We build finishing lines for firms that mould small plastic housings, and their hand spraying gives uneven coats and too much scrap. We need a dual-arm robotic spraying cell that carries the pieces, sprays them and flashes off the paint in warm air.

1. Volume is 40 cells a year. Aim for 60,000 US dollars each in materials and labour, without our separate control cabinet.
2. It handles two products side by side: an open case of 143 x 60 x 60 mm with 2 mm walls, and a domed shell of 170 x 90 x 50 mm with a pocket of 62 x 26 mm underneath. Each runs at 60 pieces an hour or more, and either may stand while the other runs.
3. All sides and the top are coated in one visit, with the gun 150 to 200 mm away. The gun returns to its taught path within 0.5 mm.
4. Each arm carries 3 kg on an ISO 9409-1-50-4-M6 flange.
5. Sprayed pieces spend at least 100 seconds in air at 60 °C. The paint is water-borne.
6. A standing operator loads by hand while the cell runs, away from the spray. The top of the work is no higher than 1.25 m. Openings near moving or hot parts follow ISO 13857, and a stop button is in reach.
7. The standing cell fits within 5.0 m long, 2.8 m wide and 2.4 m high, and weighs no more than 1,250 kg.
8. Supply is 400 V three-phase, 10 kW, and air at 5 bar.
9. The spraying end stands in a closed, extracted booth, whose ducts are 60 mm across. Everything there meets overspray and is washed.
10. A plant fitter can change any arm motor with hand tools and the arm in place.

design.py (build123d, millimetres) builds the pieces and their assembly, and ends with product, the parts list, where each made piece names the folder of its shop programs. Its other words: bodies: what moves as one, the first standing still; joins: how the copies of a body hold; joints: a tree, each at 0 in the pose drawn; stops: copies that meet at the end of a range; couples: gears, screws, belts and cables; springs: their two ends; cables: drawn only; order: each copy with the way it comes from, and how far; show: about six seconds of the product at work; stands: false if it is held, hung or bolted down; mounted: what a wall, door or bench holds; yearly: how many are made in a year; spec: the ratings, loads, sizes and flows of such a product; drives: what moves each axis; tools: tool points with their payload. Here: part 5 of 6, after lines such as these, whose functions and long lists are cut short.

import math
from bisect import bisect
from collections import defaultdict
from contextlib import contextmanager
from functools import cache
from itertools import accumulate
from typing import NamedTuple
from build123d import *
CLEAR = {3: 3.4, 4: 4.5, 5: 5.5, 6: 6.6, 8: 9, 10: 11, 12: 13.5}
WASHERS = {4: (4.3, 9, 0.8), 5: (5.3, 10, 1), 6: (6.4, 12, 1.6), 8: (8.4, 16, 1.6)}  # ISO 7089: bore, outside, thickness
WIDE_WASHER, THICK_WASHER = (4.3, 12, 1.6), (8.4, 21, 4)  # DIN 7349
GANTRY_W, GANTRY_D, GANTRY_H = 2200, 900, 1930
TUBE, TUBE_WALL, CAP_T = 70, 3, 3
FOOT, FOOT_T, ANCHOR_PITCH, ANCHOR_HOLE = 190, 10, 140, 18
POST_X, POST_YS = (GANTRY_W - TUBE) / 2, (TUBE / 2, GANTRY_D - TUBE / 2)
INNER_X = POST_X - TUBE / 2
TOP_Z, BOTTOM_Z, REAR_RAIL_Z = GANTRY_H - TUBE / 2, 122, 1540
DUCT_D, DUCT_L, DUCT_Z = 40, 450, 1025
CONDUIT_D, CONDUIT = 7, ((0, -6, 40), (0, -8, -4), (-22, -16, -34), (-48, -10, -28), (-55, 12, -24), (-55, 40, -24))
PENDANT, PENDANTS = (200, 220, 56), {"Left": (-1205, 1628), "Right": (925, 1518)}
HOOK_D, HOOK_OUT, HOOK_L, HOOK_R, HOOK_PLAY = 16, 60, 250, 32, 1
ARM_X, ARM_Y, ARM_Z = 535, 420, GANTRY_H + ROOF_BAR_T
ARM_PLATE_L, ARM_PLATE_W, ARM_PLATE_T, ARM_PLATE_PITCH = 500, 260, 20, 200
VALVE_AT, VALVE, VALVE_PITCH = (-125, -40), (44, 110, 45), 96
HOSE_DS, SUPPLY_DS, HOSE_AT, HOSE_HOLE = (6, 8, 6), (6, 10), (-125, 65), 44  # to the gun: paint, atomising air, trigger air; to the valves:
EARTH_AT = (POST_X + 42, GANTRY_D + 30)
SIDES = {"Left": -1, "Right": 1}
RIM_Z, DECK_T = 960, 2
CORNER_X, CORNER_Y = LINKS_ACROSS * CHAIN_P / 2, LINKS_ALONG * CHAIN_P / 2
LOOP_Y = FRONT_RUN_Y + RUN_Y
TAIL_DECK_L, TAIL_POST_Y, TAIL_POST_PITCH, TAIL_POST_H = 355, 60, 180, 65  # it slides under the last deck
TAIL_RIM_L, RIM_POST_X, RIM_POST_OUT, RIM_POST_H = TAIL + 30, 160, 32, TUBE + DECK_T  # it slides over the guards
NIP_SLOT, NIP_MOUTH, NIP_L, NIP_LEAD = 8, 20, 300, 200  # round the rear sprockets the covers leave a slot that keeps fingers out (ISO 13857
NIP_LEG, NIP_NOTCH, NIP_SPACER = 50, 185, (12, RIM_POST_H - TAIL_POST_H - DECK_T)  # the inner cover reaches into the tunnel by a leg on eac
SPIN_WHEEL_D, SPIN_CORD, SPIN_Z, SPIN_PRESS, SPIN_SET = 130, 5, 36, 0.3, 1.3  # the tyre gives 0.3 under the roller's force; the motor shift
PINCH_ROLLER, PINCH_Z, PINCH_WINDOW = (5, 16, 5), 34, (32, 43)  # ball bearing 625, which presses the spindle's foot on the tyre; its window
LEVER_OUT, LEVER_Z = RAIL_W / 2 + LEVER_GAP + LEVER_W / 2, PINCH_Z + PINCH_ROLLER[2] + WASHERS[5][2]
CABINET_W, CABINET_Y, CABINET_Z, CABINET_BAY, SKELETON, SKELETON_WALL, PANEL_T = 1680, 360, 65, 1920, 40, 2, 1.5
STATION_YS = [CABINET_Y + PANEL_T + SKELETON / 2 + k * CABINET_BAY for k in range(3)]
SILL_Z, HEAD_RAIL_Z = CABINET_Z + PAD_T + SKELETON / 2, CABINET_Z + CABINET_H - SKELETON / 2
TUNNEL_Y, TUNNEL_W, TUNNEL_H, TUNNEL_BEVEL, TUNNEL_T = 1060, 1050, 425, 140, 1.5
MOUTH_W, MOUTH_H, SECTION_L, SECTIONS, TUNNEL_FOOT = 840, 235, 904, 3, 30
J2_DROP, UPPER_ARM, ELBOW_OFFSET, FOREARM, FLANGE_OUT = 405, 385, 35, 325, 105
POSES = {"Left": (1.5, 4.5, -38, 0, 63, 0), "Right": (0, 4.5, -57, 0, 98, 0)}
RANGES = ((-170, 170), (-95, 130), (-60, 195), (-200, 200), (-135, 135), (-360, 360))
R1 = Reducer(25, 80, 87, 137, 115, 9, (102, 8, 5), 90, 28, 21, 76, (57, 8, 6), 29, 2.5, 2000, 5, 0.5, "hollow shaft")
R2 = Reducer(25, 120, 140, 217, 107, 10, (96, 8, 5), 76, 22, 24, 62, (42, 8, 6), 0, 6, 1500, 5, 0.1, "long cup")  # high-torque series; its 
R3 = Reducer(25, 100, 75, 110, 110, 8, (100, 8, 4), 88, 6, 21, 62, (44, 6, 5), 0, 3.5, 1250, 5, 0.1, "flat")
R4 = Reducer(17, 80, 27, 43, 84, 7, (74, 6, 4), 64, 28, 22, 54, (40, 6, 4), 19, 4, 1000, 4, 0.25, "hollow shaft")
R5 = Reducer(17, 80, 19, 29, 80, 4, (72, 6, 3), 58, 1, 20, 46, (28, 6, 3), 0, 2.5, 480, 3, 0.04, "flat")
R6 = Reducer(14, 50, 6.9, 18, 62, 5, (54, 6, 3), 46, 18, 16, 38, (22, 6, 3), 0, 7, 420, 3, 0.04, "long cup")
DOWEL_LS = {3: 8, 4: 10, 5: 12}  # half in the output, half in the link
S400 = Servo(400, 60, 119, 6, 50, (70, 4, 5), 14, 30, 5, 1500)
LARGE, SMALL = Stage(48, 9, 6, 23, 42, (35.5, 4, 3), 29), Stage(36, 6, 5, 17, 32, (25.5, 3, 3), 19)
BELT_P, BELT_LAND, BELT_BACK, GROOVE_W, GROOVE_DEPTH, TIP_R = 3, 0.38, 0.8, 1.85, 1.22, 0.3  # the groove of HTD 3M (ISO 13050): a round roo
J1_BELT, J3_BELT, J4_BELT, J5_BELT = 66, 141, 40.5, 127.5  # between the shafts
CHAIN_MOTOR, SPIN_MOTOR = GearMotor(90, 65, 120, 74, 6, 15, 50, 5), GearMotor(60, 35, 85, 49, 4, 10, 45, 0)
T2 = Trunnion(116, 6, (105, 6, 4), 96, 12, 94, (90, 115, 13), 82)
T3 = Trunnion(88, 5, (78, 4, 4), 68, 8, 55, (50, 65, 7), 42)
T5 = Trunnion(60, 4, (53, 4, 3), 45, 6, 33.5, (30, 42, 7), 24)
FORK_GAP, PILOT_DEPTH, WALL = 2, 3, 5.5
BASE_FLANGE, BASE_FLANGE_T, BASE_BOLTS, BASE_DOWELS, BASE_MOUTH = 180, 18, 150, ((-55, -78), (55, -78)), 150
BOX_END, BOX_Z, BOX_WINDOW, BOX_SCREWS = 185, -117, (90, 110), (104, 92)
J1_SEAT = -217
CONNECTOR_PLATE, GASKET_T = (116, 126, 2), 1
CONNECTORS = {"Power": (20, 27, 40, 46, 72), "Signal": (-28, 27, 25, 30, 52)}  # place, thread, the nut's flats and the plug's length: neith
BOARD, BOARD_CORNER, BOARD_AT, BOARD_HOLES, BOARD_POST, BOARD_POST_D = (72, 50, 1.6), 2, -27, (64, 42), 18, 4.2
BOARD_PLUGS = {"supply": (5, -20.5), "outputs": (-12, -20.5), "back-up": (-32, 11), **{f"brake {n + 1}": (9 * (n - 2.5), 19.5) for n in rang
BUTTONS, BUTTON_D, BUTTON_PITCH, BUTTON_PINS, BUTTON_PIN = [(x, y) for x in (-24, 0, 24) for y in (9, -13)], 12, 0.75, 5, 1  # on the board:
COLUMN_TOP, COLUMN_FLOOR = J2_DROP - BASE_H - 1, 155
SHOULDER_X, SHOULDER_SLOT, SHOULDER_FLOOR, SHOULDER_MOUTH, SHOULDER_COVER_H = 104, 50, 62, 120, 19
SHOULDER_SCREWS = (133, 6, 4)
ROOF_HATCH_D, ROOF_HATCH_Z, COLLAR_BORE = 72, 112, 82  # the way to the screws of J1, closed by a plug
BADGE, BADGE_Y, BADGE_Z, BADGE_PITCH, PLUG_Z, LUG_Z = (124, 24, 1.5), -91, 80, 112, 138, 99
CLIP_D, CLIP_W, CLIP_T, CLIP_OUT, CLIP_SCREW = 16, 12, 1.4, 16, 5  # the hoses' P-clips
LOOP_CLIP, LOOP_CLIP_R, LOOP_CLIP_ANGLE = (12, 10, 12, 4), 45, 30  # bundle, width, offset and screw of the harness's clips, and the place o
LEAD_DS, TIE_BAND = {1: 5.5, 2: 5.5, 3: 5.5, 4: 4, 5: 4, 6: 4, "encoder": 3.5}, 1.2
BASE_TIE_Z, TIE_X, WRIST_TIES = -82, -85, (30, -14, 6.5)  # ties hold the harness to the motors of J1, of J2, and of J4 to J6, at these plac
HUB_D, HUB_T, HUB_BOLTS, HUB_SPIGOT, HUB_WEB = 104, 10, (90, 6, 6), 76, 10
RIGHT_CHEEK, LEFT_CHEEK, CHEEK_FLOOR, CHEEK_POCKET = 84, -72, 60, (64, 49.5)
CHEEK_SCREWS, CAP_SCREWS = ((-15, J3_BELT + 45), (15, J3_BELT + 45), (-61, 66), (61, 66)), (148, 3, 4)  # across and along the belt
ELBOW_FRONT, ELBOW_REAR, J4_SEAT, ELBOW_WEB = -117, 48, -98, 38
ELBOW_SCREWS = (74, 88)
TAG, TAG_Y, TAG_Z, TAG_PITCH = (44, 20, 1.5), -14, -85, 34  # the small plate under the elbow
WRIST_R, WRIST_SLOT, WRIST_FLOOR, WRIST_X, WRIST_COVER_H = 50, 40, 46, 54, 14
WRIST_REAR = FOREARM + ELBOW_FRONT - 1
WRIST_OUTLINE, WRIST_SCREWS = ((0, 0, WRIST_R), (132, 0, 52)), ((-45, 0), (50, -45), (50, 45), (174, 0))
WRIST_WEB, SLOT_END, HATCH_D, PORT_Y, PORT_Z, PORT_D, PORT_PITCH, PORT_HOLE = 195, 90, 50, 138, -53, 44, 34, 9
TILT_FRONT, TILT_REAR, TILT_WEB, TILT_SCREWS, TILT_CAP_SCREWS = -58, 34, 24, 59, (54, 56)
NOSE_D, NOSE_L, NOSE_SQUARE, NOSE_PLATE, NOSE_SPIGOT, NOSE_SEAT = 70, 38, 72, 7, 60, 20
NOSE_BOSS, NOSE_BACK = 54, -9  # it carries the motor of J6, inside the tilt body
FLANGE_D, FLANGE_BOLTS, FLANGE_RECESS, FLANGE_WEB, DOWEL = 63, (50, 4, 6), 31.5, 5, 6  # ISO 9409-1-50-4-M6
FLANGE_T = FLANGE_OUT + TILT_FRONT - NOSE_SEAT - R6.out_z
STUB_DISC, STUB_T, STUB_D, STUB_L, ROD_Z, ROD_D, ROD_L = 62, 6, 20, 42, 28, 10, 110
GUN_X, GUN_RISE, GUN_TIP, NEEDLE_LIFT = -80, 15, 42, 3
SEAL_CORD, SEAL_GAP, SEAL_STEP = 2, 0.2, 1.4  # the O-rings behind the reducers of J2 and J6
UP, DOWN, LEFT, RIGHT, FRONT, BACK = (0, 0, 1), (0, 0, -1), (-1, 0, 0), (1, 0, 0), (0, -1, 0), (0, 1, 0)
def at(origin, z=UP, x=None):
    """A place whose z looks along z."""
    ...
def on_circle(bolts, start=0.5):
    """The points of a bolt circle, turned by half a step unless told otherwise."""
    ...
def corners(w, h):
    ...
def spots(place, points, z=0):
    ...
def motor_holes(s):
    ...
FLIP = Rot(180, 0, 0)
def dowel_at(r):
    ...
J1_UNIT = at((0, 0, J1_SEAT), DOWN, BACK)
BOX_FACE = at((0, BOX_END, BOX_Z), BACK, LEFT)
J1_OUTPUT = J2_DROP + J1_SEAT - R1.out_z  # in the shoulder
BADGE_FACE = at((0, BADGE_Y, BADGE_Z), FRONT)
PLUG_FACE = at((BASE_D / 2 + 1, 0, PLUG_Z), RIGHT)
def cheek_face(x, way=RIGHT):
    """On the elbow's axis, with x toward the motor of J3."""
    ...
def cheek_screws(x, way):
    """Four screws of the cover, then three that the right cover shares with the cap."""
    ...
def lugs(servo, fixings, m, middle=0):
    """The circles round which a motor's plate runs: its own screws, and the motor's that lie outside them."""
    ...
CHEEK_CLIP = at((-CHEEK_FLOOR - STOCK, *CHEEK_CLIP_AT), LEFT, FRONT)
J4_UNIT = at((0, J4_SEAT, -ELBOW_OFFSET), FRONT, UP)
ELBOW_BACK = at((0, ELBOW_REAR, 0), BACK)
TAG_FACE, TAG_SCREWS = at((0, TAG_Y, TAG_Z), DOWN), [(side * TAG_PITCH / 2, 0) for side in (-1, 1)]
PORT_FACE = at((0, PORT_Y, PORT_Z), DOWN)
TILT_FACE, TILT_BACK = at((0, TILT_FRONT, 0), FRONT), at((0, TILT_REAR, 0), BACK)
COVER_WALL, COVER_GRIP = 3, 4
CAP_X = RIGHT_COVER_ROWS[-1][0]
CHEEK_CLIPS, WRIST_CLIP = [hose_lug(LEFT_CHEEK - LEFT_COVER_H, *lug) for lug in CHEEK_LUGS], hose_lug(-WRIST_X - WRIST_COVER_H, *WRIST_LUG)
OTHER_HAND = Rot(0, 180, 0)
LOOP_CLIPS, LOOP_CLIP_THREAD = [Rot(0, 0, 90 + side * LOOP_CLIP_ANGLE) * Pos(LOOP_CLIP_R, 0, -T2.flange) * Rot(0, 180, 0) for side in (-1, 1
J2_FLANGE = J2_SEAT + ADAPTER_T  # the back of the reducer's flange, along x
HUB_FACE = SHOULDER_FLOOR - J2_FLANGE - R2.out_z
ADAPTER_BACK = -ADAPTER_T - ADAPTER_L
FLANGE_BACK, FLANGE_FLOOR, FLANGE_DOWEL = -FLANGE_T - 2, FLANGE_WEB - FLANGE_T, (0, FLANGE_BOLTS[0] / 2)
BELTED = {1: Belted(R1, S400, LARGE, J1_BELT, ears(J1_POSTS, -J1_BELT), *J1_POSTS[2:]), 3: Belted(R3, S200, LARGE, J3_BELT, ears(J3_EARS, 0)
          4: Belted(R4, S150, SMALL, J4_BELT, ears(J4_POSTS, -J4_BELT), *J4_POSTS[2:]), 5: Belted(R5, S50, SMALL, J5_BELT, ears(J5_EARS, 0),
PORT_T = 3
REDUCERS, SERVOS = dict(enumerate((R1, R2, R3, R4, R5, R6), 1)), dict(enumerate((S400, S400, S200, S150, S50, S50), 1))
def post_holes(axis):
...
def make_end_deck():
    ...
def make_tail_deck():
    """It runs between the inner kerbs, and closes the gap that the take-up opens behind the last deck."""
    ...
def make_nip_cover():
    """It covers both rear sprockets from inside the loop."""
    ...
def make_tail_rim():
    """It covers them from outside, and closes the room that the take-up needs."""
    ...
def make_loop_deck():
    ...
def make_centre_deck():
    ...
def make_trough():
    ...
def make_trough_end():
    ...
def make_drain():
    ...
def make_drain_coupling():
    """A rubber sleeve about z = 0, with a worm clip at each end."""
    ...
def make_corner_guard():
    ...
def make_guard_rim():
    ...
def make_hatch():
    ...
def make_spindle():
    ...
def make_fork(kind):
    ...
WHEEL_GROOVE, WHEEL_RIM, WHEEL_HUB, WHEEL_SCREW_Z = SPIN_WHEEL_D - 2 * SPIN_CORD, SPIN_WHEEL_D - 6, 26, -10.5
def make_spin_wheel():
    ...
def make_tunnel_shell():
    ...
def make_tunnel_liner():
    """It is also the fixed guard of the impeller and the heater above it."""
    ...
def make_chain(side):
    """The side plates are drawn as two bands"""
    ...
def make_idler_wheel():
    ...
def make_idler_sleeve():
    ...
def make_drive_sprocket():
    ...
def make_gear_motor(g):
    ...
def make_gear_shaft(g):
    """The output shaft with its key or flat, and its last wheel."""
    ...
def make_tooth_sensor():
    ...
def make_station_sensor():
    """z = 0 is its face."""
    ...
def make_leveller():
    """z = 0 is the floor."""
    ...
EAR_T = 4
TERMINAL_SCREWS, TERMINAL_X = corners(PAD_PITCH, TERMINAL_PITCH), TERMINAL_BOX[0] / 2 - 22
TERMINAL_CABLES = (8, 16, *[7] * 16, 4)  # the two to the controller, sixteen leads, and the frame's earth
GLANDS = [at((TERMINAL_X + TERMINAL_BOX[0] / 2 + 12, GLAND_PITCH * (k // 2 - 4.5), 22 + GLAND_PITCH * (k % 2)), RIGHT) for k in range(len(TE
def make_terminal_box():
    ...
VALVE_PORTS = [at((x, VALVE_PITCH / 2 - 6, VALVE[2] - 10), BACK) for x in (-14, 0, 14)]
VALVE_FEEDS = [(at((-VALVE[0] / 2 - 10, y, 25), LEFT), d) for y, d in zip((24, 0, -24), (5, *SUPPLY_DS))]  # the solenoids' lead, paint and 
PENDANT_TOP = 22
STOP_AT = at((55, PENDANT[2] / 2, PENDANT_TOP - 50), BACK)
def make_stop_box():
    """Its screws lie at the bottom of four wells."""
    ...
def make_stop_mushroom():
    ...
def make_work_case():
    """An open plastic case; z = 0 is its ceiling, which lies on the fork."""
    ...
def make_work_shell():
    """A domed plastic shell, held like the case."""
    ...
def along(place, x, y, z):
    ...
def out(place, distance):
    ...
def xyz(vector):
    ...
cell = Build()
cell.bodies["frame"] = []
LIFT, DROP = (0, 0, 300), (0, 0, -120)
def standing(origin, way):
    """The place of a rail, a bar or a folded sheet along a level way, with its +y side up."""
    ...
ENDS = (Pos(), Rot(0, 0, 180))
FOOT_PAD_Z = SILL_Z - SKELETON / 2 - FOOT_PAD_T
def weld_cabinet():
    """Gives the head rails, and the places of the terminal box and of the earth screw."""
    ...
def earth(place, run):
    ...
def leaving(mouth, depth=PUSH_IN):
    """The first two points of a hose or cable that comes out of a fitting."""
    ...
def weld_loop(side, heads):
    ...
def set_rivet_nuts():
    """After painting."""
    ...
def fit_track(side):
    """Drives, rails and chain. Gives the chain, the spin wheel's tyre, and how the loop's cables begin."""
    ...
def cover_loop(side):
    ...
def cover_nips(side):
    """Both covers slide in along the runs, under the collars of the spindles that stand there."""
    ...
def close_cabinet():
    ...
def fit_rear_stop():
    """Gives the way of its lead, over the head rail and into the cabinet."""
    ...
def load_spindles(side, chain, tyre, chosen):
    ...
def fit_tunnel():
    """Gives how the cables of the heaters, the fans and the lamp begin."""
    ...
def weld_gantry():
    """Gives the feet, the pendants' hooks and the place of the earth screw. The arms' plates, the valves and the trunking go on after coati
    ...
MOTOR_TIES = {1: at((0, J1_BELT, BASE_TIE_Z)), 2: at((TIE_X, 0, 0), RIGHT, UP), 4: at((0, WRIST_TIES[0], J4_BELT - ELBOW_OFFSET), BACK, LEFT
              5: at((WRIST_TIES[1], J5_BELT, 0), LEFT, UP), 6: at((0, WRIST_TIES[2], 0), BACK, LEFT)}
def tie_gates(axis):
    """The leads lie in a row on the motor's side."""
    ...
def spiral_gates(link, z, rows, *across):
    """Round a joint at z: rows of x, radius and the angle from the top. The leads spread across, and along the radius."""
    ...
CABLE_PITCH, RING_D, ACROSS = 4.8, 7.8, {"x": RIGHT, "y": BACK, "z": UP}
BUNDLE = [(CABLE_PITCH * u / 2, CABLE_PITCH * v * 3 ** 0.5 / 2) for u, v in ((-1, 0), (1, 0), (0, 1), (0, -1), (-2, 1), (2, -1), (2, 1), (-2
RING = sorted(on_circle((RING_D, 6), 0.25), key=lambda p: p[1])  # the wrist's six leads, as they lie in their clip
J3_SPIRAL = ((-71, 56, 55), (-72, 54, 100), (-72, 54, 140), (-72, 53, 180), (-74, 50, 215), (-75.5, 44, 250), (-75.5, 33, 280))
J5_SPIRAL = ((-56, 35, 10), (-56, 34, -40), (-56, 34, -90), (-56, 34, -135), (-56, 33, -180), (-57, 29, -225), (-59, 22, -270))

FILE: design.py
TRUNK_GATES = {
    2: ((0, (20, 138, -110), "xz"), (0, (36, 106, -135), "z"), (0, (35, 76, -123), ((0, 0.7, 0.7),)), *((0, (33, J1_BELT - 1.5, BASE_TIE_Z + z), "y") for z in (-12, 0, 12)),
        (0, (34, 54, -46), ((0, 0.7, 0.7),)), (0, (26, 28, -36), "xz"), (0, (8, 9, -52), (RIGHT, (0, -0.7, 0.7))), (0, (0, 0, -90), "xy"), (0, (0, 0, -132), "xy"), (0, (0, 0, -155), "xy"),
        (1, (0, 0, 176), "xy"), (1, (0, 0, 158), "xy"), (1, (-26, 0, 135), "yz"), (1, (-46, 0, 132), "yz"), (1, (-66, 0, 104), "xy")),
    3: ((2, (-21, -22, 44), "xz"), (2, (-17, -45, 16), "xy"), (2, (-17, -44, -20), "xy"), (2, (-14, -24, -54), "xy"), (2, (-6, -2, -95), "xy"), (2, (-14, 8, -160), "xy")),
    4: ((2, (-38, 10, -200), "xy"), (2, (-53, 12, -230), "xy"), (2, (-68, 15, -266), "xy"),
        *((2, (CHEEK_CLIP * Pos(-LOOP_CLIP[2], y, LOOP_CLIP[0] / 2 + CLIP_T)).position, "xy") for y in (6, -6)), *spiral_gates(2, -UPPER_ARM, J3_SPIRAL, RIGHT),
        (2, (-71, -14, 11 - UPPER_ARM), ((0.8, -0.6, 0), UP)), (2, (-57, -4, 7 - UPPER_ARM), (FRONT, UP)), (3, (-42, 0, 2), (FRONT, UP)), (3, (-27, 10, 5), ((0.6, -0.8, 0), UP)), *tie_gates(4)),
    5: ((3, (-23, 52, -2), ((0, 0.4, 0.9),)), (3, (-18, 64, -20), "y"), (3, (-8, 52, -34), ((0, 0.4, -0.9),)), *((3, (0, y, -ELBOW_OFFSET), "xz") for y in (20, -36, -52)),
        (4, (0, 206, 0), "xz"), (4, (0, 192, 0), "xz"), (4, (6, 168, 13), (LEFT,)), (4, (10, 147, 24), (LEFT,)), (4, (3, 132, 23), ((-0.7, 0.7, 0),)), *tie_gates(5)),
    6: ((4, (-28, 120, 21), "y"), (4, (-41, 112, 14), ((0, 0.7, 0.7),)), (4, (-54, 96, 14), "z"), (4, (-56, 56, 29), "z"), *spiral_gates(4, 0, J5_SPIRAL),
        (4, (-58, 9, 8), "z"), (4, (-47, -1, 5), "z"), (5, (-33, -6, 0), "z"), *tie_gates(6)),
}
BRANCH_GATES = {1: ((0, (0, 135, -64), "x"),), 2: (), 3: (), 4: ((3, (-25, 47, 20), "z"), (3, (-26, 55, 38), "y"), (3, (-11, 59, 47), "z")),
                5: ((4, (-26, 139, 26), "x"), (4, (-27, 158, 28), "x"), (4, (-30, 170, 13), "z")), 6: ((5, (-24, 18, 8), "z"), (5, (-21, 21, 24), "y"), (5, (-11, 22, 29), "y"))}
# Across J2 the leads lie side by side in two flat loops, one on each side of the motor. A loop leaves its clip on the trunnion, doubles back in a bend of 17, and returns to the tie on the motor;
# the bend rolls half as far as the joint turns, so no length changes. Angles count from the top
LOOP_XS, LOOP_TURN, LOOP_END = (-77, -111), 135, 55
LOOP_LANES = {2: (56.5, 0), 3: (52, 3), 4: (47.5, 7.8), 5: (43.5, 12), 6: (39.5, 16.2)}  # an axis's radius in the loop, and its place on the motor's side


def lead_d(axis, kind):
    return LEAD_DS["encoder" if kind else axis]


def j2_loop(axis, kind, side):
    """The points (link, place) of one lead, from the shoulder to the motor's plug or through the trunnion."""
    (r, lane), (near, far), (u, v) = LOOP_LANES[axis], LOOP_XS, on_circle((7.4, 5), 0)[axis - 2]
    bend, clip, flat = (near - far) / 2, LOOP_CLIP_R + LOOP_CLIP[2], (S400.side + lead_d(axis, kind)) / 2 + 0.1
    polar = lambda x, radius, angle: (x, side * radius * math.sin(math.radians(angle)), radius * math.cos(math.radians(angle)))
    through = -SHOULDER_FLOOR - T2.flange - CLIP_T - LOOP_CLIP[0] / 2 + v
    points = [(1, polar(through, clip + rise + u, angle)) for rise, angle in ((18, 6), (1, LOOP_CLIP_ANGLE - 8), (1, LOOP_CLIP_ANGLE + 8))]
    points += [(1, polar(near, r, LOOP_TURN - back)) for back in (65, 32, 0)]
    points += [(1 + (turn > 90), polar(near - bend * (1 - math.cos(math.radians(turn))), r, LOOP_TURN + math.degrees(bend * math.sin(math.radians(turn)) / r))) for turn in (45, 90, 135)]
    points += [(2, polar(far, r, angle)) for angle in (LOOP_TURN, (LOOP_TURN + LOOP_END) / 2, LOOP_END)]
    if axis == 2:
        return [*points, (2, polar(far + 5, r - 2, 22))]
    return [*points, (2, (far + 5, side * (lane + 14), (r + flat) / 2 - 2)), *((2, (x, side * lane, flat + rise)) for x, rise in ((TIE_X - 9, 0.5), (TIE_X - 4, 0), (TIE_X + 5, 0), (-48, 0), (-34, 3)))]


def clipped(link, clip, way=1):
    """The hoses' points at both edges of a clip."""
    return [(link, (clip * Pos(-CLIP_OUT, way * y, CLIP_D / 2 + CLIP_T)).position) for y in (-CLIP_W / 2 - 2, CLIP_W / 2 + 2)]


SHOULDER_CLIP = at((-SHOULDER_X, 0, LUG_Z), LEFT, FRONT)
HOSE_SLACK = ((-170, 70, 62), (-190, 140, 62), (-140, 190, 62), (-105, 140, 62), (-120, 88, 56))  # a loop over the roof pays out 300 as J1 turns
HOSE_COIL = ((-102, 6, 46), (-150, -14, 72), (-201, 31, 26), (-152, 72, -25), (-118, 24, 8), (-150, -30, 46), (-203, 4, -4))  # beside the gun: it pays out 400 more as the wrist turns
BIGHT_AT, BIGHT_TURN, BIGHT_PITCH = at((-108, -135, -412), LEFT, DOWN), 72, 18  # one turn in the bight pays out 220 as J3 opens and J4 turns
BIGHT_COIL = [(BIGHT_AT * Rot(0, 0, turn) * Pos(BIGHT_TURN / 2, 0, BIGHT_PITCH * turn / 360)).position for turn in range(0, 361, 60)]
# Four clips carry the hoses: on the shoulder, at both ends of the upper arm's cover, and on the wrist. The bight between the last two winds round the forearm as J4 turns.
# Between the clips a spiral wrap holds the three together, and the coils are preformed; bight and coils are drawn as if the links carried them
HOSE_WAY = (*((0, point) for point in HOSE_SLACK), (0, (*HOSE_AT, 22)), (0, (*HOSE_AT, -20)), (0, (-116, 50, -160)), *clipped(1, SHOULDER_CLIP, -1), (1, (-133, 11, 58)),
            (1, (-141, 0, -10)), (2, (-120, -8, -85)), (2, (-96, -18, -160)), *clipped(2, CHEEK_CLIPS[0]), *clipped(2, CHEEK_CLIPS[1]), (2, (-106, -88, -440)),
            *((2, point) for point in BIGHT_COIL), (2, (-124, -180, -436)), (4, (-104, 125, -88)), *clipped(4, WRIST_CLIP), *((4, point) for point in HOSE_COIL))
LINK_NAMES = ("shoulder", "upper arm", "elbow", "forearm", "wrist", "flange")
RATED_RPM, MOTOR_RPM, OVERLOAD, EFFICIENCY = 3000, 6000, 3, 0.7


def ratings(axis):
    """Continuous and peak torque at the joint: what the motor gives through the reducer, less its losses and never more than its drag leaves, or the reducer's limit if that is less."""
    r, rated = REDUCERS[axis], SERVOS[axis].watts / (RATED_RPM * math.tau / 60)
    through = lambda torque: r.ratio * min(EFFICIENCY * torque, torque - r.drag)
    return math.floor(10 * min(through(rated), r.torque)) / 10, math.floor(min(through(OVERLOAD * rated), r.peak))


def fixed(points):
    return [("frame", Vector(p)) for p in points]


def down_post(x, y, top):
    """Behind a rear post, and along the floor toward the controller."""
    return fixed([*((x, y, z) for z in (top, top - 80, 300, 200)), *((x, y + step, z) for step, z in ((30, 80), (160, 8), (240, 6), (400, 6)))])


class Arm:
    """One arm, from its base out. Link 0 is the base; axis k turns link k."""

    def __init__(self, side):
        self.side, self.bodies, self.plugs = side, ["frame", *(f"{side} {link}" for link in LINK_NAMES)], {}
        axes = (at((0, 0, 0)), at((0, 0, 0), RIGHT), at((0, 0, 0), RIGHT), at((0, 0, 0), BACK), at((0, 0, 0), RIGHT), at((0, 0, 0)))
        steps = (Pos(0, 0, -J2_DROP), Pos(), Pos(0, 0, -UPPER_ARM), Pos(0, -FOREARM, -ELBOW_OFFSET), Pos(), at((0, -FLANGE_OUT, 0), FRONT))
        self.frames = [Pos(SIDES[side] * ARM_X, ARM_Y, ARM_Z)]
        for k, (step, axis, angle, ends) in enumerate(zip(steps, axes, POSES[side], RANGES), 1):
            self.frames.append(self.frames[-1] * step * axis * Rot(0, 0, angle) * axis.inverse())
            cell.hinge(self.joint(k), self.bodies[k - 1], self.frames[k] * axis, self.bodies[k], range=[end - angle for end in ends])
        with cell.group(f"{side} arm", (0, 0, -90), (0, -900, 0)):
            for link in (self.base, self.shoulder, self.upper_arm, self.elbow, self.forearm, self.wrist):
                link()
        self.on(0)
        for x, y in corners(BASE_BOLTS, BASE_BOLTS):
            cell.put("Cap screw M10x30", self.frames[0] * at((x, y, -BASE_FLANGE_T), DOWN), (0, 0, -45), (x * 0.6, 0, 0), (0, 0, -60), (0, -900, 0))
        self.gun()
        self.harness()
        self.hoses()
        cell.body = "frame"

    def joint(self, axis, part=""):
        return f"{self.side} J{axis} {part}".strip()

    def on(self, link):
        cell.body = self.bodies[link]
        return self.frames[link]

    def reducer(self, axis, unit, output, *moves):
        """With its ring pulley and standoffs, if a belt drives it."""
        r, b, shaft, cell.body = REDUCERS[axis], BELTED.get(axis), self.joint(axis, "input"), self.bodies[self.carrier(axis)]
        fixed, driven = [(f"J{axis} reducer {part}", unit) for part in ("housing", "rollers", "seal")], self.bodies[2 * axis - 1 - self.carrier(axis)]
        parts = cell.unit([*fixed, (f"J{axis} reducer output", output, driven), (f"J{axis} reducer input", unit, shaft)], *moves)
        cell.hinge(shaft, cell.body, unit)
        cell.couples.append({"follows": shaft, "drive": self.joint(axis), "ratio": r.ratio * (-1 if axis == 6 else 1), "between": parts[:2:-1], "unit": True})
        self.input = parts[-1]
        if axis != 2:  # the upper arm slides in past its output, so the dowel of J2 comes with the hub
            self.dowel(r, output * Pos(0, 0, r.out_z), parts[-2], driven)
        if b:
            end = unit * Pos(0, 0, -r.depth - r.stub) * FLIP
            self.ring = cell.put(f"{self.size(b)} ring pulley", end, out(end, 40), body=shaft)
            cell.screws("Button", 3, int(b.stage.width * 4 / 3 + 4), spots(end, on_circle(b.stage.bolts), b.stage.width + 1.5), body=shaft)
            if b.post:
                cell.put(f"J{axis} standoff", spots(end, post_holes(axis), -r.stub), out(end, 40))

    @staticmethod
    def dowel(r, face, holder, body=None):
        """It clocks the link, and takes the torque that the screws' friction doesn't. Driven in, m6 in H7, but drawn size for size"""
        length = DOWEL_LS[r.dowel]
        cell.put(f"Dowel {r.dowel}x{length}", face * Pos(*dowel_at(r), -length / 2), out(face, 20), body=body, press=[holder])

    @staticmethod
    def carrier(axis):
        """The link that carries an axis's motor: the one before it, but for J2."""
        return axis - (axis != 2)

    @staticmethod
    def size(b):
        return "Large" if b.stage is LARGE else "Small"

    def servo(self, axis, place, rotor, body, length, travel):
        s = SERVOS[axis]
        parts = cell.unit([*[(f"{s.watts} W {part}", place) for part in ("stator", "brake", "encoder")], (f"{s.watts} W rotor", rotor, body)], out(place, -travel))
        cell.screws("Cap", s.bolts[2], length, [spot * FLIP for spot in spots(place, motor_holes(s), -s.flange)], travel + s.length)
        cell.drive(self.joint(axis), [parts[0], parts[3]], *ratings(axis), MOTOR_RPM * 6 // REDUCERS[axis].ratio, True)
        self.plugs[axis] = [place * plug for plug in servo_plugs(s)]
        return parts[3]

    def belt_drive(self, axis, unit, length, *moves):
        """The motor on its plate, with the belt on its pulley, slides onto the ring pulley."""
        b, body = BELTED[axis], self.joint(axis, "rotor")
        plane = unit * Pos(0, 0, -b.reducer.depth - b.reducer.stub) * FLIP * Pos(0, 0, b.stage.width / 2 + 1)
        motor = plane * Pos(b.centres, 0) * (FLIP if b.post else Pos()) * Pos(0, 0, -b.stage.plane)
        rotor = motor * Rot(0, 0, b.centres / BELT_P % 1 * 360 / b.stage.teeth)
        s, hub, m, screw_z = pulley_hub(b.stage)
        with cell.group(f"J{axis} motor", *moves):
            cell.put(f"J{axis} motor plate", motor)
            self.servo(axis, motor, rotor, body, s.flange + b.stage.plate, 60)
            pulley = cell.put(f"{self.size(b)} motor pulley", rotor, out(motor, 40), body=body)
            cell.screws("Set", m, (hub - s.shaft) // 2, [rotor * at((0, hub / 2, screw_z), BACK)], 30, body)
            belt = cell.put(f"J{axis} belt", plane, out(motor, 30))
        cell.screws("Cap", b.thread, length, [spot * FLIP for spot in spots(motor, b.fixings)] if b.post else spots(motor, b.fixings, b.stage.plate), 200)
        cell.hinge(body, cell.body, motor)
        cell.couples.append({"follows": body, "drive": self.joint(axis, "input"), "between": [pulley, self.ring], "belt": belt})

    def bolt(self, bolts, length, place, travel=100, body=None):
        cell.screws("Cap", bolts[2], length, spots(place, on_circle(bolts)), travel, body)

    def bearing(self, axis, t, seat_place, housing, *moves):
        place = seat_place * Pos(0, 0, t.cheek + FORK_GAP)
        rings = cell.unit([(f"J{axis} bearing inner ring", place, self.bodies[axis - 1]), (f"J{axis} bearing outer ring", place, self.bodies[axis])], *moves)
        cell.joins.append([rings[1], housing, "press"])
        return rings[0]

    def trunnion(self, axis, t, place, housing, length):
        """The bearing is pressed in by its outer ring, through the cheek. The trunnion slides into it with retaining compound, so the reducer alone locates the link."""
        ring = self.bearing(axis, t, place, housing, out(place, -80))
        cell.put(f"J{axis} trunnion", place, out(place, -80), glue=[ring])
        self.bolt(t.bolts, length, place * Pos(0, 0, -t.flange) * FLIP)

    def tie(self, axis, piece="Wrist tie"):
        """Round the brake of the motor that was fitted last."""
        brake, tie = f"{SERVOS[axis].watts} W brake", cell.copy(piece, self.frames[self.carrier(axis)] * MOTOR_TIES[axis])
        cell.step([tie], in_place="tied")
        cell.joins.append([tie, f"{brake}-{len(cell.places[brake])}", "tie"])

    def cover(self, piece, place, way, m, length, screws, lugs=()):
        shell = cell.put(piece, place, way)
        for lug in lugs:  # melted in before the cover is painted
            cell.put("Threaded insert", lug, out(lug, 20), press=[shell])
        cell.screws("Cap", m, length, [screw * Pos(0, 0, COVER_GRIP) for screw in screws])

    @staticmethod
    def hose_clip(place):
        cell.put("Hose clip", place, out(place, 30))
        cell.washed(CLIP_SCREW, 12, [place * Pos(0, 0, 2 * CLIP_T)])

    def base(self):
        base = self.on(0)
        casting, unit, face = cell.put("Base", base), base * J1_UNIT, base * BOX_FACE * Pos(0, 0, WASHERS[4][2])
        cell.put("Dowel 6x20", spots(base, BASE_DOWELS, -10), (0, 0, 30), press=[casting])  # driven in, m6 in H7, but drawn size for size
        with cell.group("J1 reducer", out(unit, 120)):
            self.reducer(1, unit, self.frames[1] * at((0, 0, J2_DROP + J1_SEAT), DOWN, BACK))
        self.bolt(R1.bolts, 20, unit * Pos(0, 0, R1.flange))
        self.belt_drive(1, unit, 16, (0, 0, 18), (0, -J1_BELT / 2, 0), (0, 0, 220))
        self.tie(1, "Harness tie")
        cell.put("Connector gasket", base * BOX_FACE * Pos(0, 0, (WASHERS[4][2] - GASKET_T) / 2), out(face, 30))
        cell.put("Washer M4", spots(base * BOX_FACE, corners(*BOX_SCREWS)), out(face, 30))
        with cell.group("connector plate", out(face, 60)):
            panel, board = cell.put("Connector plate", face), face * Pos(0, BOARD_AT, CONNECTOR_PLATE[2]) * Rot(0, 180, 0)
            cell.put("Board post", spots(board, corners(*BOARD_HOLES)), out(face, 20), press=[panel])
            for kind, (u, v, *_) in CONNECTORS.items():
                cell.put(f"{kind} connector", face * Pos(u, v, CONNECTOR_PLATE[2]), out(face, 30))
                cell.put(f"{kind} connector nut", face * Pos(u, v, -CONNECTOR_NUT) * Rot(0, 0, 30), out(face, -30))
            fronts = [spot * FLIP for spot in spots(board, BUTTONS)]
            buttons = [cell.unit([("Release button", front), ("Release cap", front)], out(face, 30))[0] for front in fronts]
            cell.put("Release nut", spots(board, BUTTONS, CONNECTOR_PLATE[2]), out(face, -30))
            cell.put("Brake board", board * Pos(0, 0, BOARD_POST), out(board, 30), solder=buttons)
            self.board = board * Pos(0, 0, BOARD_POST + BOARD[2])
            cell.screws("Cap", 3, 5, spots(board, corners(*BOARD_HOLES), BOARD_POST + BOARD[2]))
        cell.screws("Cap", 4, 12, spots(face, corners(*BOX_SCREWS), CONNECTOR_PLATE[2]))

    def shoulder(self):
        shoulder = self.on(1)
        with cell.group("shoulder", (0, 0, -150)):
            casting = cell.put("Shoulder", shoulder)
            cell.put("J1 cable tube", shoulder * Pos(0, 0, J1_OUTPUT), (0, 0, 40), press=[casting])
            cell.put("Name plate", badge := shoulder * BADGE_FACE, out(badge, 30))
            cell.screws("Button", 3, 8, spots(badge, [(-BADGE_PITCH / 2, 0), (BADGE_PITCH / 2, 0)], BADGE[2]))
            cell.screws("Cap", 6, 10, [shoulder * PLUG_FACE])
            self.hose_clip(shoulder * SHOULDER_CLIP)
        self.bolt(R1.out_bolts, 20, shoulder * at((0, 0, COLUMN_FLOOR), DOWN), 300)
        cell.put("Roof plug", shoulder * at((0, 0, ROOF_HATCH_Z), DOWN), (0, 0, -250), snap=[casting])

    def upper_arm(self):
        shoulder, arm = self.frames[1], self.on(2)
        unit, left, right = arm * at((J2_FLANGE, 0, 0), RIGHT, UP), shoulder * at((-SHOULDER_FLOOR, 0, 0), RIGHT), shoulder * at((SHOULDER_FLOOR, 0, 0), LEFT)
        with cell.group("upper arm", (0, 0, -250)):
            casting = cell.put("Upper arm", arm)
            cell.put("Motor adapter", unit, out(unit, 80))
            cell.put("J2 O-ring", unit * Pos(0, 0, -R2.depth - (SEAL_GAP + SEAL_STEP) / 2), out(unit, 80))
            self.reducer(2, unit, shoulder * at((J2_FLANGE, 0, 0), RIGHT), out(unit, 80))
            self.bolt(R2.bolts, 25, unit * Pos(0, 0, R2.flange))
            self.bearing(2, T2, left, casting, out(left, -40))
        self.on(1)
        with cell.group("hub", out(right, -80)):
            self.dowel(R2, right * Pos(0, 0, HUB_FACE), cell.put("Shoulder hub", right))
        self.bolt(HUB_BOLTS, 20, right * Pos(0, 0, -HUB_T) * FLIP)
        self.bolt(R2.out_bolts, 20, right * Pos(0, 0, HUB_FACE - HUB_WEB) * FLIP)
        cell.put("J2 trunnion", left, out(left, -80))  # a greased sliding fit, not bonded: the load stands still on the inner ring, and the bearing stays in the arm when the trunnion is drawn
        self.bolt(T2.bolts, 16, left * Pos(0, 0, -T2.flange) * FLIP)
        for clip in (left * clip for clip in LOOP_CLIPS):
            cell.put("Harness clip", clip, out(clip, 4), along(clip, 16, 0, 0), out(clip, 60))
            cell.screws("Cap", LOOP_CLIP[3], 8, [clip * Pos(0, 0, 2 * CLIP_T)])
        self.on(2)
        motor = unit * Pos(0, 0, ADAPTER_BACK)
        cell.joins.append([self.servo(2, motor, motor, self.joint(2, "input"), 14, 160), self.input, "press"])
        self.tie(2, "Harness tie")
        self.on(1)
        for piece, place in zip(("Shoulder cover", "Motor cover"), (shoulder * end for end in ENDS)):
            self.cover(piece, place, along(place, 60, 0, 0), 4, 12, spots(place * at((SHOULDER_X, 0, 0), RIGHT), on_circle(SHOULDER_SCREWS)))

    def elbow(self):
        arm, elbow, back = self.frames[2], self.on(3), CHEEK_FLOOR + R3.flange
        casting, unit = cell.put("Elbow", elbow, along(arm, 0, 0, -250)), arm * cheek_face(back, LEFT)
        cell.put("Elbow plate", tag := elbow * TAG_FACE, out(tag, 30))
        cell.screws("Button", 3, 6, spots(tag, TAG_SCREWS, TAG[2]))
        with cell.group("J3 reducer", out(unit, -80)):
            self.reducer(3, unit, elbow * at((back, 0, 0), LEFT))
        self.bolt(R3.bolts, 16, unit * FLIP)
        self.bolt(R3.out_bolts, 16, elbow * at((ELBOW_WEB, 0, 0), LEFT), 160, self.bodies[3])
        self.trunnion(3, T3, arm * cheek_face(-CHEEK_FLOOR), casting, 12)
        self.belt_drive(3, unit, 14, out(unit, -160))
        cell.put("Harness clip", clip := arm * CHEEK_CLIP, out(clip, 40))
        cell.screws("Cap", LOOP_CLIP[3], 8, [clip * Pos(0, 0, 2 * CLIP_T)])
        self.cover("Cable cover", arm, along(arm, -60, 0, 0), 4, 12, [arm * screw for screw in cheek_screws(LEFT_CHEEK, LEFT)], [arm * lug for lug in CHEEK_CLIPS])
        self.cover("Belt cover", arm, along(arm, 60, 0, 0), 4, 12, [arm * screw for screw in cheek_screws(RIGHT_CHEEK, RIGHT)[:4]])
        self.cover("Elbow cap", cap := arm * cheek_face(CAP_X), out(cap, 40), 4, 35, spots(cap, on_circle(CAP_SCREWS)))

    def forearm(self):
        elbow, forearm = self.on(3), self.frames[4]
        unit = elbow * J4_UNIT
        with cell.group("J4 reducer", out(unit, 120)):
            self.reducer(4, unit, forearm * at((0, FOREARM + J4_SEAT, 0), FRONT, UP))
        self.bolt(R4.bolts, 16, unit * Pos(0, 0, R4.flange))
        self.belt_drive(4, unit, 12, out(unit, -160))
        self.tie(4)
        self.cover("Elbow cover", elbow, out(unit, -60), 4, 12, spots(elbow * ELBOW_BACK, corners(*ELBOW_SCREWS)))
        self.on(4)
        with cell.group("forearm", out(unit, 140)):
            casting = cell.put("Forearm", forearm)
            cell.put("J4 cable tube", forearm * at((0, WRIST_REAR - 2, 0), BACK), out(unit, -40), press=[casting])
            lid = cell.put("Port plate", port := forearm * PORT_FACE, out(port, 30))
            cell.put("Port plug", port * Pos(0, 0, PORT_T), out(port, 30), snap=[lid])
            cell.screws("Cap", 3, 8, spots(port, [(-PORT_PITCH / 2, 0), (PORT_PITCH / 2, 0)], PORT_T))
        self.bolt(R4.out_bolts, 16, forearm * at((0, WRIST_WEB, 0), FRONT, UP), 280)
        cell.put("Hatch plug", forearm * at((0, SLOT_END - 0.6, 0), FRONT), out(unit, 160), snap=[casting])

    def wrist(self):
        forearm, wrist, flange, back = self.frames[4], self.on(5), self.frames[6], WRIST_FLOOR + R5.flange
        casting, unit, nose = cell.put("Tilt body", wrist, along(forearm, 0, -160, 0)), forearm * at((back, 0, 0), LEFT), wrist * TILT_FACE
        with cell.group("J5 reducer", out(unit, -60)):
            self.reducer(5, unit, wrist * at((back, 0, 0), LEFT))
        self.bolt(R5.bolts, 10, unit * FLIP)
        self.bolt(R5.out_bolts, 12, wrist * at((TILT_WEB, 0, 0), LEFT), 120, self.bodies[5])
        self.trunnion(5, T5, forearm * at((-WRIST_FLOOR, 0, 0), RIGHT), casting, 10)
        self.belt_drive(5, unit, 12, out(unit, -120))
        self.tie(5)
        for place in (forearm, forearm * OTHER_HAND):
            self.cover("Wrist cover", place, along(place, 50, 0, 0), 3, 10, spots(place * at((WRIST_X, 0, 0), RIGHT), WRIST_SCREWS), [place * OTHER_HAND * WRIST_CLIP])
        self.on(5)
        unit, motor = nose * Pos(0, 0, NOSE_SEAT) * Rot(0, 0, 90), nose * Pos(0, 0, NOSE_BACK) * Rot(0, 0, 90)
        with cell.group("wrist nose", out(nose, 120)):
            cell.put("Wrist nose", nose * Rot(0, 0, 90))
            cell.put("J6 O-ring", unit * Pos(0, 0, -R6.depth - (SEAL_GAP + SEAL_STEP) / 2), out(nose, 50))
            self.reducer(6, unit, flange * Pos(0, 0, -FLANGE_T - R6.out_z), out(nose, 50))
            self.bolt(R6.bolts, 12, unit * Pos(0, 0, R6.flange))
            cell.joins.append([self.servo(6, motor, motor, self.joint(6, "input"), 12, 40), self.input, "press"])
        cell.screws("Cap", 4, 16, spots(nose, corners(TILT_SCREWS, TILT_SCREWS), NOSE_PLATE))
        self.tie(6)
        self.cover("Tilt cap", wrist, out(nose, -90), 3, 10, spots(wrist * TILT_BACK, corners(*TILT_CAP_SCREWS)))
        self.on(6)
        with cell.group("tool flange", out(flange, 40)):
            cell.put("Dowel 6x12", flange * Pos(*FLANGE_DOWEL, -6), out(flange, 20), press=[cell.put("Tool flange", flange)])  # m6 in H7, like the base's
        self.bolt(R6.out_bolts, 10, flange * Pos(0, 0, FLANGE_FLOOR))

    def gun(self):
        flange, needle = self.on(6), f"{self.side} gun"
        stub, self.gun_place = cell.put("Gun stub", flange, out(flange, 30)), flange * Pos(GUN_X, 0, ROD_Z)
        cell.screws("Button", FLANGE_BOLTS[2], 16, spots(flange, on_circle(FLANGE_BOLTS), STUB_T))
        cell.put("Gun rod", flange * at((STUB_D / 2 + 2, 0, ROD_Z), LEFT), along(flange, -40, 0, 0))
        cell.screws("Set", 5, 8, [flange * Pos(0, 0, ROD_Z + ROD_D / 2 + 8)], 30)
        axis = self.gun_place * Pos(0, GUN_RISE)
        body, _, pin = cell.unit([("Gun body", self.gun_place), ("Gun air cap", axis), ("Gun needle", axis, needle)], along(flange, -60, 0, 0))
        cell.screws("Set", 5, 8, [self.gun_place * at((0, -ROD_D / 2 - 8, 0), FRONT)], 20)
        cell.hinge(needle, cell.body, axis * FLIP, type="slide", range=[0, NEEDLE_LIFT])
        cell.drive(needle, [body, pin], 150, 200, 100)
        cell.stops += [{"joint": needle, "at": end, "between": [pin, body]} for end in (0, NEEDLE_LIFT)]
        cell.flows.append({"of": "paint", "bar": 0.8, "in": xyz((self.gun_place * GUN_PORTS[0] * Pos(0, 0, -2)).position), "out": xyz((axis * Pos(0, 0, GUN_TIP - 1.5)).position),
                           "open": {needle: NEEDLE_LIFT}, "shut": {needle: 0}, "bore": 0.8})
        cell.tools.append({"on": stub, "at": xyz((flange * Pos(0, 0, ROD_Z)).position), "payload_kg": 3})

    def point(self, link, position):
        return self.bodies[link], (self.frames[link] * Pos(*position)).position

    def harness(self):
        """A power lead and an encoder lead to each motor; those that go furthest lie in the middle of the bundle."""
        sockets = [(-u, v) for u, v, *_ in CONNECTORS.values()]

        def pass_gates(gates, n, leads, pitch):
            """leads: the numbers of all that pass these gates."""
            for link, position, across in gates:
                spread = (RING if len(leads) == len(RING) else BUNDLE)[n] if len(across) == 2 else [pitch * (n - (leads[0] + leads[-1]) / 2)]
                yield link, sum((Vector(ACROSS[way] if isinstance(way, str) else way) * step for way, step in zip(across, spread)), Vector(position))

        for n, (axis, kind) in enumerate((axis, kind) for axis in range(6, 0, -1) for kind in (0, 1)):
            (x, z), (u, v), pitch = sockets[kind], BUNDLE[n // 2], (lead_d(axis, 0) + lead_d(axis, 1)) / 2 + 0.1
            points = [(0, (x + u, BOX_END - y, BOX_Z + z + v)) for y in (7, 22)]
            for k in range(2, axis + 1):
                points += pass_gates(TRUNK_GATES[k], n, range(2 * (7 - k)), pitch)
                if k == 2:  # the motor's own two leads change sides, so that both loops are equally wide
                    points += j2_loop(axis, kind, 1 if kind == (axis != 2) else -1)
            points += pass_gates(BRANCH_GATES[axis], kind, (0, 1), pitch)
            plug = [(self.bodies[self.carrier(axis)], (self.plugs[axis][kind] * Pos(0, 0, z)).position) for z in (6, -2)]
            cell.cable(lead_d(axis, kind), ("#d9731a rubber", "#2f8f46 rubber")[kind], [self.point(*p) for p in points] + plug)
        for n, (name, (u, v)) in enumerate(BOARD_PLUGS.items()):  # the brakes' cores are broken out of the orange leads, behind the power connector
            x, z = sockets[not name.startswith("brake")]
            end = [self.point(0, (x + 2 * (n - 4), BOX_END - y, BOX_Z + z - 8)) for y in (36, 7)]
            cell.cable(2, "#24489a rubber", [("frame", (self.board * Pos(u, v, height)).position) for height in (2, 24)] + end)
        for kind, ((x, z), (*_, length)) in enumerate(zip(sockets, CONNECTORS.values())):  # from the connectors, behind the rear rail and down the post, to the controller
            way, y = SIDES[self.side], GANTRY_D + 12 + 12 * kind
            start = [self.point(0, (x, BOX_END + length + step, BOX_Z + z)) for step in (3, 30)]
            x += way * ARM_X
            run = [(x, 810, 1790), (x, y - 20, 1680), (x, y, 1600)]
            if way < 0:  # on the left the slats are in the way: down the upright's front, and round under the rail
                front, x = GANTRY_D - TUBE - 20, -630 + 20 * kind
                run = [(x + 130, 760, 1800), (x + 125, front, 1730), (x + 30, front, 1620), (x, front, REAR_RAIL_Z - 30), (x, POST_YS[1], REAR_RAIL_Z - 66), (x - 10, y + 6, REAR_RAIL_Z - 30)]
            run += [(x + way * 60, y, REAR_RAIL_Z + 15), (x + way * 160, y, REAR_RAIL_Z + 15), (way * (INNER_X - 80), y, REAR_RAIL_Z + 15)]
            cell.cable((14, 10)[kind], ("black rubber", "#2f8f46 rubber")[kind], start + fixed(run) + down_post(way * (POST_X - 24), y, 1480))

    def hoses(self):
        """The solenoids' lead, paint and air come up behind a rear post and over the roof; three hoses go on from the valves to the gun."""
        valves, way = self.frames[0] * Pos(*VALVE_AT, ARM_PLATE_T), SIDES[self.side]
        for link, clip in (*((2, clip) for clip in CHEEK_CLIPS), (4, WRIST_CLIP)):
            self.hose_clip(self.on(link) * clip)
        for k, ((feed, d), finish) in enumerate(zip(VALVE_FEEDS, ("#8b8e92 rubber", "#f1efe8 plastic", "#3c6fc4 plastic"))):
            (x, y, z), behind = (valves * feed * Pos(0, 0, 45 + 12 * k)).position, GANTRY_D + 8 + 10 * k
            run = [(x, y + 50, z - 6), (x, ARM_Y + ARM_PLATE_W / 2 + 20, z - 14), (x, GANTRY_D - 80, ARM_Z + 12), (x, behind - 6, ARM_Z + 9)]
            run += [(x + way * 40, behind + 4, TOP_Z + 5), (x + way * 120, behind, TOP_Z), (way * (POST_X - 90), behind, TOP_Z)]
            cell.cable(d, finish, fixed([*leaving(valves * feed), *run]) + down_post(way * (POST_X + 22), behind, TOP_Z - 90))
        run, across, frames = [self.point(*p) for p in HOSE_WAY], Vector(RIGHT), []
        for k, (body, middle) in enumerate(run):  # the three lie in a triangle about the bundle's middle
            heading = (run[min(k + 1, len(run) - 1)][1] - run[max(k - 1, 0)][1]).normalized()
            across = (across - heading * across.dot(heading)).normalized()
            frames.append((body, Plane(middle, across, heading).location))
        for valve, port, d, (u, v) in zip(VALVE_PORTS, GUN_PORTS, HOSE_DS, ((-3.1, 2.9), (0, -3.4), (3.1, 2.9))):
            bundle = [(body, (frame * Pos(u, v)).position) for body, frame in frames]
            cell.cable(d, "#f1efe8 plastic", fixed(leaving(valves * valve)) + bundle + [(self.bodies[6], point) for point in leaving(self.gun_place * port)[::-1]])

def build_cell():
    """Conveyor, tunnel, gantry and arms; gives the copies that stand on the floor."""
    heads, box, cabinet_earth = weld_cabinet()
    for side in SIDES:
        weld_loop(side, heads)
    set_rivet_nuts()
    feet = []
    for place in (Pos(x, y) for y in STATION_YS for x in LEVELLER_XS):
        with cell.group("foot", DROP):
            feet.append(cell.put("Levelling foot", place))
            cell.put("Lock nut", place * Pos(0, 0, FOOT_PAD_Z - LOCK_NUT), (0, 0, 50))
    cell.put("Terminal box", box, (0, 0, 40), (-200, 0, 0))
    cell.screws("Cap", 4, 12, spots(box, TERMINAL_SCREWS, EAR_T))
    mouth = box * GLANDS[-1]
    earth(cabinet_earth, [(mouth * Pos(60, 0, 40)).position, *leaving(mouth)[::-1]])
    tracks = {side: fit_track(side) for side in SIDES}
    for side in SIDES:
        cover_loop(side)
    close_cabinet()
    stop = fit_rear_stop()
    covered = LOOP_Y + CORNER_Y - NIP_L
    for side in SIDES:
        load_spindles(side, *tracks[side][:2], lambda y: y > covered)
        cover_nips(side)
        load_spindles(side, *tracks[side][:2], lambda y: GANTRY_D < y <= covered)
    tunnel = fit_tunnel()
    with cell.group("gantry", (0, -1500, 0)):
        plates, hooks, gantry_earth = weld_gantry()
    earth(gantry_earth * Rot(0, 0, 90), [(EARTH_AT[0], GANTRY_D + step, 2) for step in (160, 400)])
    cell.put("Floor trunking", standing((INNER_X, POST_YS[1], FOOT_T), LEFT), (0, 100, 0), glue=plates[-1:])
    for side in SIDES:
        Arm(side)
    for side, (x, z) in PENDANTS.items():
        load_spindles(side, *tracks[side][:2], lambda y: y <= GANTRY_D)
        place = Pos(x, GANTRY_D + HOOK_OUT, z - HOOK_PLAY / 2)
        cell.joins.append([cell.unit([("Pendant", place), ("Stop button", place * STOP_AT)], (-250, 0, 0))[0], hooks[side], "rests"])
        lead, post = place * Pos(PENDANT[0] / 2, 0, PENDANT_TOP - 170), SIDES[side] * POST_X
        cell.cable(8, "black rubber", fixed([lead.position, (lead * Pos(14, 0, -2)).position, (post, GANTRY_D + 40, z - 200)]) + down_post(post, GANTRY_D + 12, z - 290))
    for way in SIDES.values():  # a short conduit from each post's duct into a slot of its trunking
        cell.cable(CONDUIT_D, "white plastic", fixed([(way * (POST_X + x), GANTRY_D - TUBE + y, DUCT_Z + z) for x, y, z in CONDUIT]))
    wire_cell(box, [lead for side in SIDES for lead in tracks[side][2]] + [stop], tunnel)
    return feet + plates


def wire_cell(box, drives, tunnel):
    """All of the conveyor's and the tunnel's leads end in the terminal box; two cables leave it for the controller."""
    signals, mains, *glands = [box * gland for gland in GLANDS]
    run_z = HEAD_RAIL_Z - 40
    for k, lead in enumerate(drives + tunnel):
        (x, y, z), (end_x, end_y, end_z) = lead[-1], glands[k].position
        if k >= len(drives):  # along the roof, and down behind the tunnel
            x, roof, end = -135 - 9 * (k - len(drives)), RIM_Z + TUNNEL_H + 7, TUNNEL_Y + SECTIONS * SECTION_L
            run = [*lead, (x, y + 20, roof + 30), *((x, along, roof + 6) for along in (*range(round(y) + 90, end - 80, 400), end + 10))]
            run += [(x, end + 80, roof - 50), *((x + 80, end + 130, z) for z in (1200, 1000, 800)), (x + 70, end + 60, run_z - 60), (x - 200, end - 200, run_z - 100)]
            run += [(x - 350, along, run_z - 160) for along in (2800, STATION_YS[1], 1500)]
        elif y < CABINET_Y:  # under the trough, and over the cabinet's front
            run = [*lead, (x, y, z - 14), (x, y + 90, z - 12 if z < 760 else 770), (x, CABINET_Y - 40, 745), (x, CABINET_Y + 80, 745), (x, CABINET_Y + 200, run_z - 60)]
        else:
            run = [*lead, (x, y, z - 30), (x, y - 200, run_z - 130), *[(x, along, run_z - 190) for along in (2800, STATION_YS[1], 1500)]]
        cell.cable(7, "black rubber", fixed([*run, (end_x + 110 - 20 * (k % 2), end_y, 420), (end_x + 90 - 20 * (k % 2), end_y, end_z + 40), *leaving(glands[k])[::-1]]))
    away = [(GANTRY_D + 150, 20), (GANTRY_D + 240, 8), (GANTRY_D + 400, 8)]  # both pass under the side panel, and round the left rear post
    loop = [(-640, 810, 100), (-720, 700, 35), (-850, 610, 35), (-890, 565, 130), (-925, 545, 205), (-990, 535, 212), (-1040, 515, 186), (-1070, 520, 167), (-1094, 565, 178), (-1116, 680, 173), (-1117, 800, 152), (-1117, 930, 120)]
    rise = [(-620, 820, 130), (-700, 750, 35), (-860, 740, 35), (-960, 745, 100), (-1003, 755, 180), (-1040, 780, 275), (-1086, 802, 365), (-1117, 846, 388), (-1115, 925, 365), (-1104, 965, 220)]
    for gland, d, run in zip((signals, mains), TERMINAL_CABLES, (loop, rise)):
        cell.cable(d, "black rubber", fixed([*leaving(gland), *run, *((run[-1][0], y, z) for y, z in away)]))


LOCK_NUT = 10.8
MOUNTED = build_cell()


def copies(name, piece):
    return [place * piece for place in cell.places[name]]


if __name__ == "__main__":
    assembly = Compound(children=[
        *copies("Sill", make_sill()),  # Sill
        *copies("Foot pad", make_foot_pad()),  # Foot pad
        *copies("Leg", make_leg()),  # Leg
        *copies("Middle leg", make_middle_leg()),  # Middle leg
        *copies("Head rail", make_head_rail()),  # Head rail
        *copies("Stringer", make_stringer()),  # Stringer
        *copies("Stop plate", make_stop_plate()),  # Stop plate
        *copies("Screw pad", make_screw_pad()),  # Screw pad
        *copies("Earth boss", make_earth_boss()),  # Earth boss
        *copies("Long beam", make_long_beam()),  # Long beam
        *copies("Left nose beam", make_nose_beam("Left")),  # Left nose beam
        *copies("Tail beam", make_tail_beam()),  # Tail beam
        *copies("Jack bush", make_jack_bush()),  # Jack bush
        *copies("Nose plate", make_nose_plate()),  # Nose plate
        *copies("Ledge", make_ledge()),  # Ledge
        *copies("Runner", make_runner()),  # Runner
        *copies("Inner kerb", make_inner_kerb()),  # Inner kerb
        *copies("Outer kerb", make_outer_kerb()),  # Outer kerb
        *copies("Plain kerb", make_plain_kerb()),  # Plain kerb
        *copies("Bearer", make_bearer()),  # Bearer
        *copies("Tie tab", make_tie_tab()),  # Tie tab
        *copies("Right nose beam", make_nose_beam("Right")),  # Right nose beam
        *copies("Rivet nut M5", make_rivet_nut(5)),  # Rivet nut M5
        *copies("Rivet nut M4", make_rivet_nut(4)),  # Rivet nut M4
        *copies("Levelling foot", make_leveller()),  # Levelling foot
        *copies("Lock nut", make_nut(12, 18, LOCK_NUT)),  # Lock nut
        *copies("Terminal box", make_terminal_box()),  # Terminal box
        *copies("Earth lug", make_earth_lug()),  # Earth lug
        *copies("Washer M6", make_washer(*WASHERS[6])),  # Washer M6
        *copies("Long rail", make_long_rail()),  # Long rail
        *copies("End rail", make_end_rail()),  # End rail
        *copies("Idler sleeve", make_idler_sleeve()),  # Idler sleeve
        *copies("Idler wheel", make_idler_wheel()),  # Idler wheel
        *copies("Spin motor", make_gear_motor(SPIN_MOTOR)),  # Spin motor
        *copies("Spin motor shaft", make_gear_shaft(SPIN_MOTOR)),  # Spin motor shaft
        *copies("Wide washer", make_washer(*WIDE_WASHER)),  # Wide washer
        *copies("Spin wheel", make_spin_wheel()),  # Spin wheel
        *copies("Spin tyre", make_o_ring(WHEEL_GROOVE, SPIN_CORD)),  # Spin tyre
        *copies("Tooth sensor", make_tooth_sensor()),  # Tooth sensor
        *copies("Sensor nut", make_nut(12, 18, 6)),  # Sensor nut
        *copies("Sensor arm", make_sensor_arm()),  # Sensor arm
        *copies("Station sensor", make_station_sensor()),  # Station sensor
        *copies("Lever post", make_standoff(5, LEVER_Z)),  # Lever post
        *copies("Roller lever", make_roller_lever()),  # Roller lever
        *copies("Roller inner ring", make_bearing_ring(*PINCH_ROLLER, outer=False)),  # Roller inner ring
        *copies("Roller outer ring", make_bearing_ring(*PINCH_ROLLER, outer=True)),  # Roller outer ring
        *copies("Roller spring", make_roller_spring()),  # Roller spring
        *copies("Shoulder screw", make_shoulder_screw()),  # Shoulder screw
        *copies("Take-up plate", make_take_up_plate()),  # Take-up plate
        *copies("Jack lug", make_jack_lug()),  # Jack lug
        *copies("Jack screw", make_jack_screw()),  # Jack screw
        *copies("Thick washer", make_washer(*THICK_WASHER)),  # Thick washer
        *copies("Chain motor", make_gear_motor(CHAIN_MOTOR)),  # Chain motor
        *copies("Chain motor shaft", make_gear_shaft(CHAIN_MOTOR)),  # Chain motor shaft
        *copies("Drive sprocket", make_drive_sprocket()),  # Drive sprocket
        *copies("Washer M8", make_washer(*WASHERS[8])),  # Washer M8
        *copies("Left chain", make_chain("Left")),  # Left chain
        *copies("Right chain", make_chain("Right")),  # Right chain
        *copies("Deck post", make_standoff(6, TUBE)),  # Deck post
        *copies("End deck", make_end_deck()),  # End deck
        *copies("Tail deck post", make_standoff(6, TAIL_POST_H)),  # Tail deck post
        *copies("Tail deck", make_tail_deck()),  # Tail deck
        *copies("Tail rim post", make_standoff(6, RIM_POST_H)),  # Tail rim post
        *copies("Tail rim", make_tail_rim()),  # Tail rim
        *copies("Nip cover", make_nip_cover()),  # Nip cover
        *copies("Nip spacer", make_washer(CLEAR[6], *NIP_SPACER)),  # Nip spacer
        *copies("Hatch", make_hatch()),  # Hatch
        *copies("Corner guard", make_corner_guard()),  # Corner guard
        *copies("Guard rim", make_guard_rim()),  # Guard rim
        *copies("Trough", make_trough()),  # Trough
        *copies("Trough end", make_trough_end()),  # Trough end
        *copies("Drain", make_drain()),  # Drain
        *copies("Drain coupling", make_drain_coupling()),  # Drain coupling
        *copies("Loop deck", make_loop_deck()),  # Loop deck
        *copies("Tie plate", make_tie_plate()),  # Tie plate
        *copies("Centre deck", make_centre_deck()),  # Centre deck
        *copies("End panel", make_end_panel()),  # End panel
        *copies("Side panel", make_side_panel()),  # Side panel
        *copies("Stop box", make_stop_box()),  # Stop box
        *copies("Stop mushroom", make_stop_mushroom()),  # Stop mushroom
        *copies("Spindle", make_spindle()),  # Spindle
        *copies("Low fork", make_fork("Low")),  # Low fork
        *copies("Work shell", make_work_shell()),  # Work shell
        *copies("Tall fork", make_fork("Tall")),  # Tall fork
        *copies("Work case", make_work_case()),  # Work case
        *copies("Tunnel liner", make_tunnel_liner()),  # Tunnel liner
        *copies("Tunnel shell", make_tunnel_shell()),  # Tunnel shell
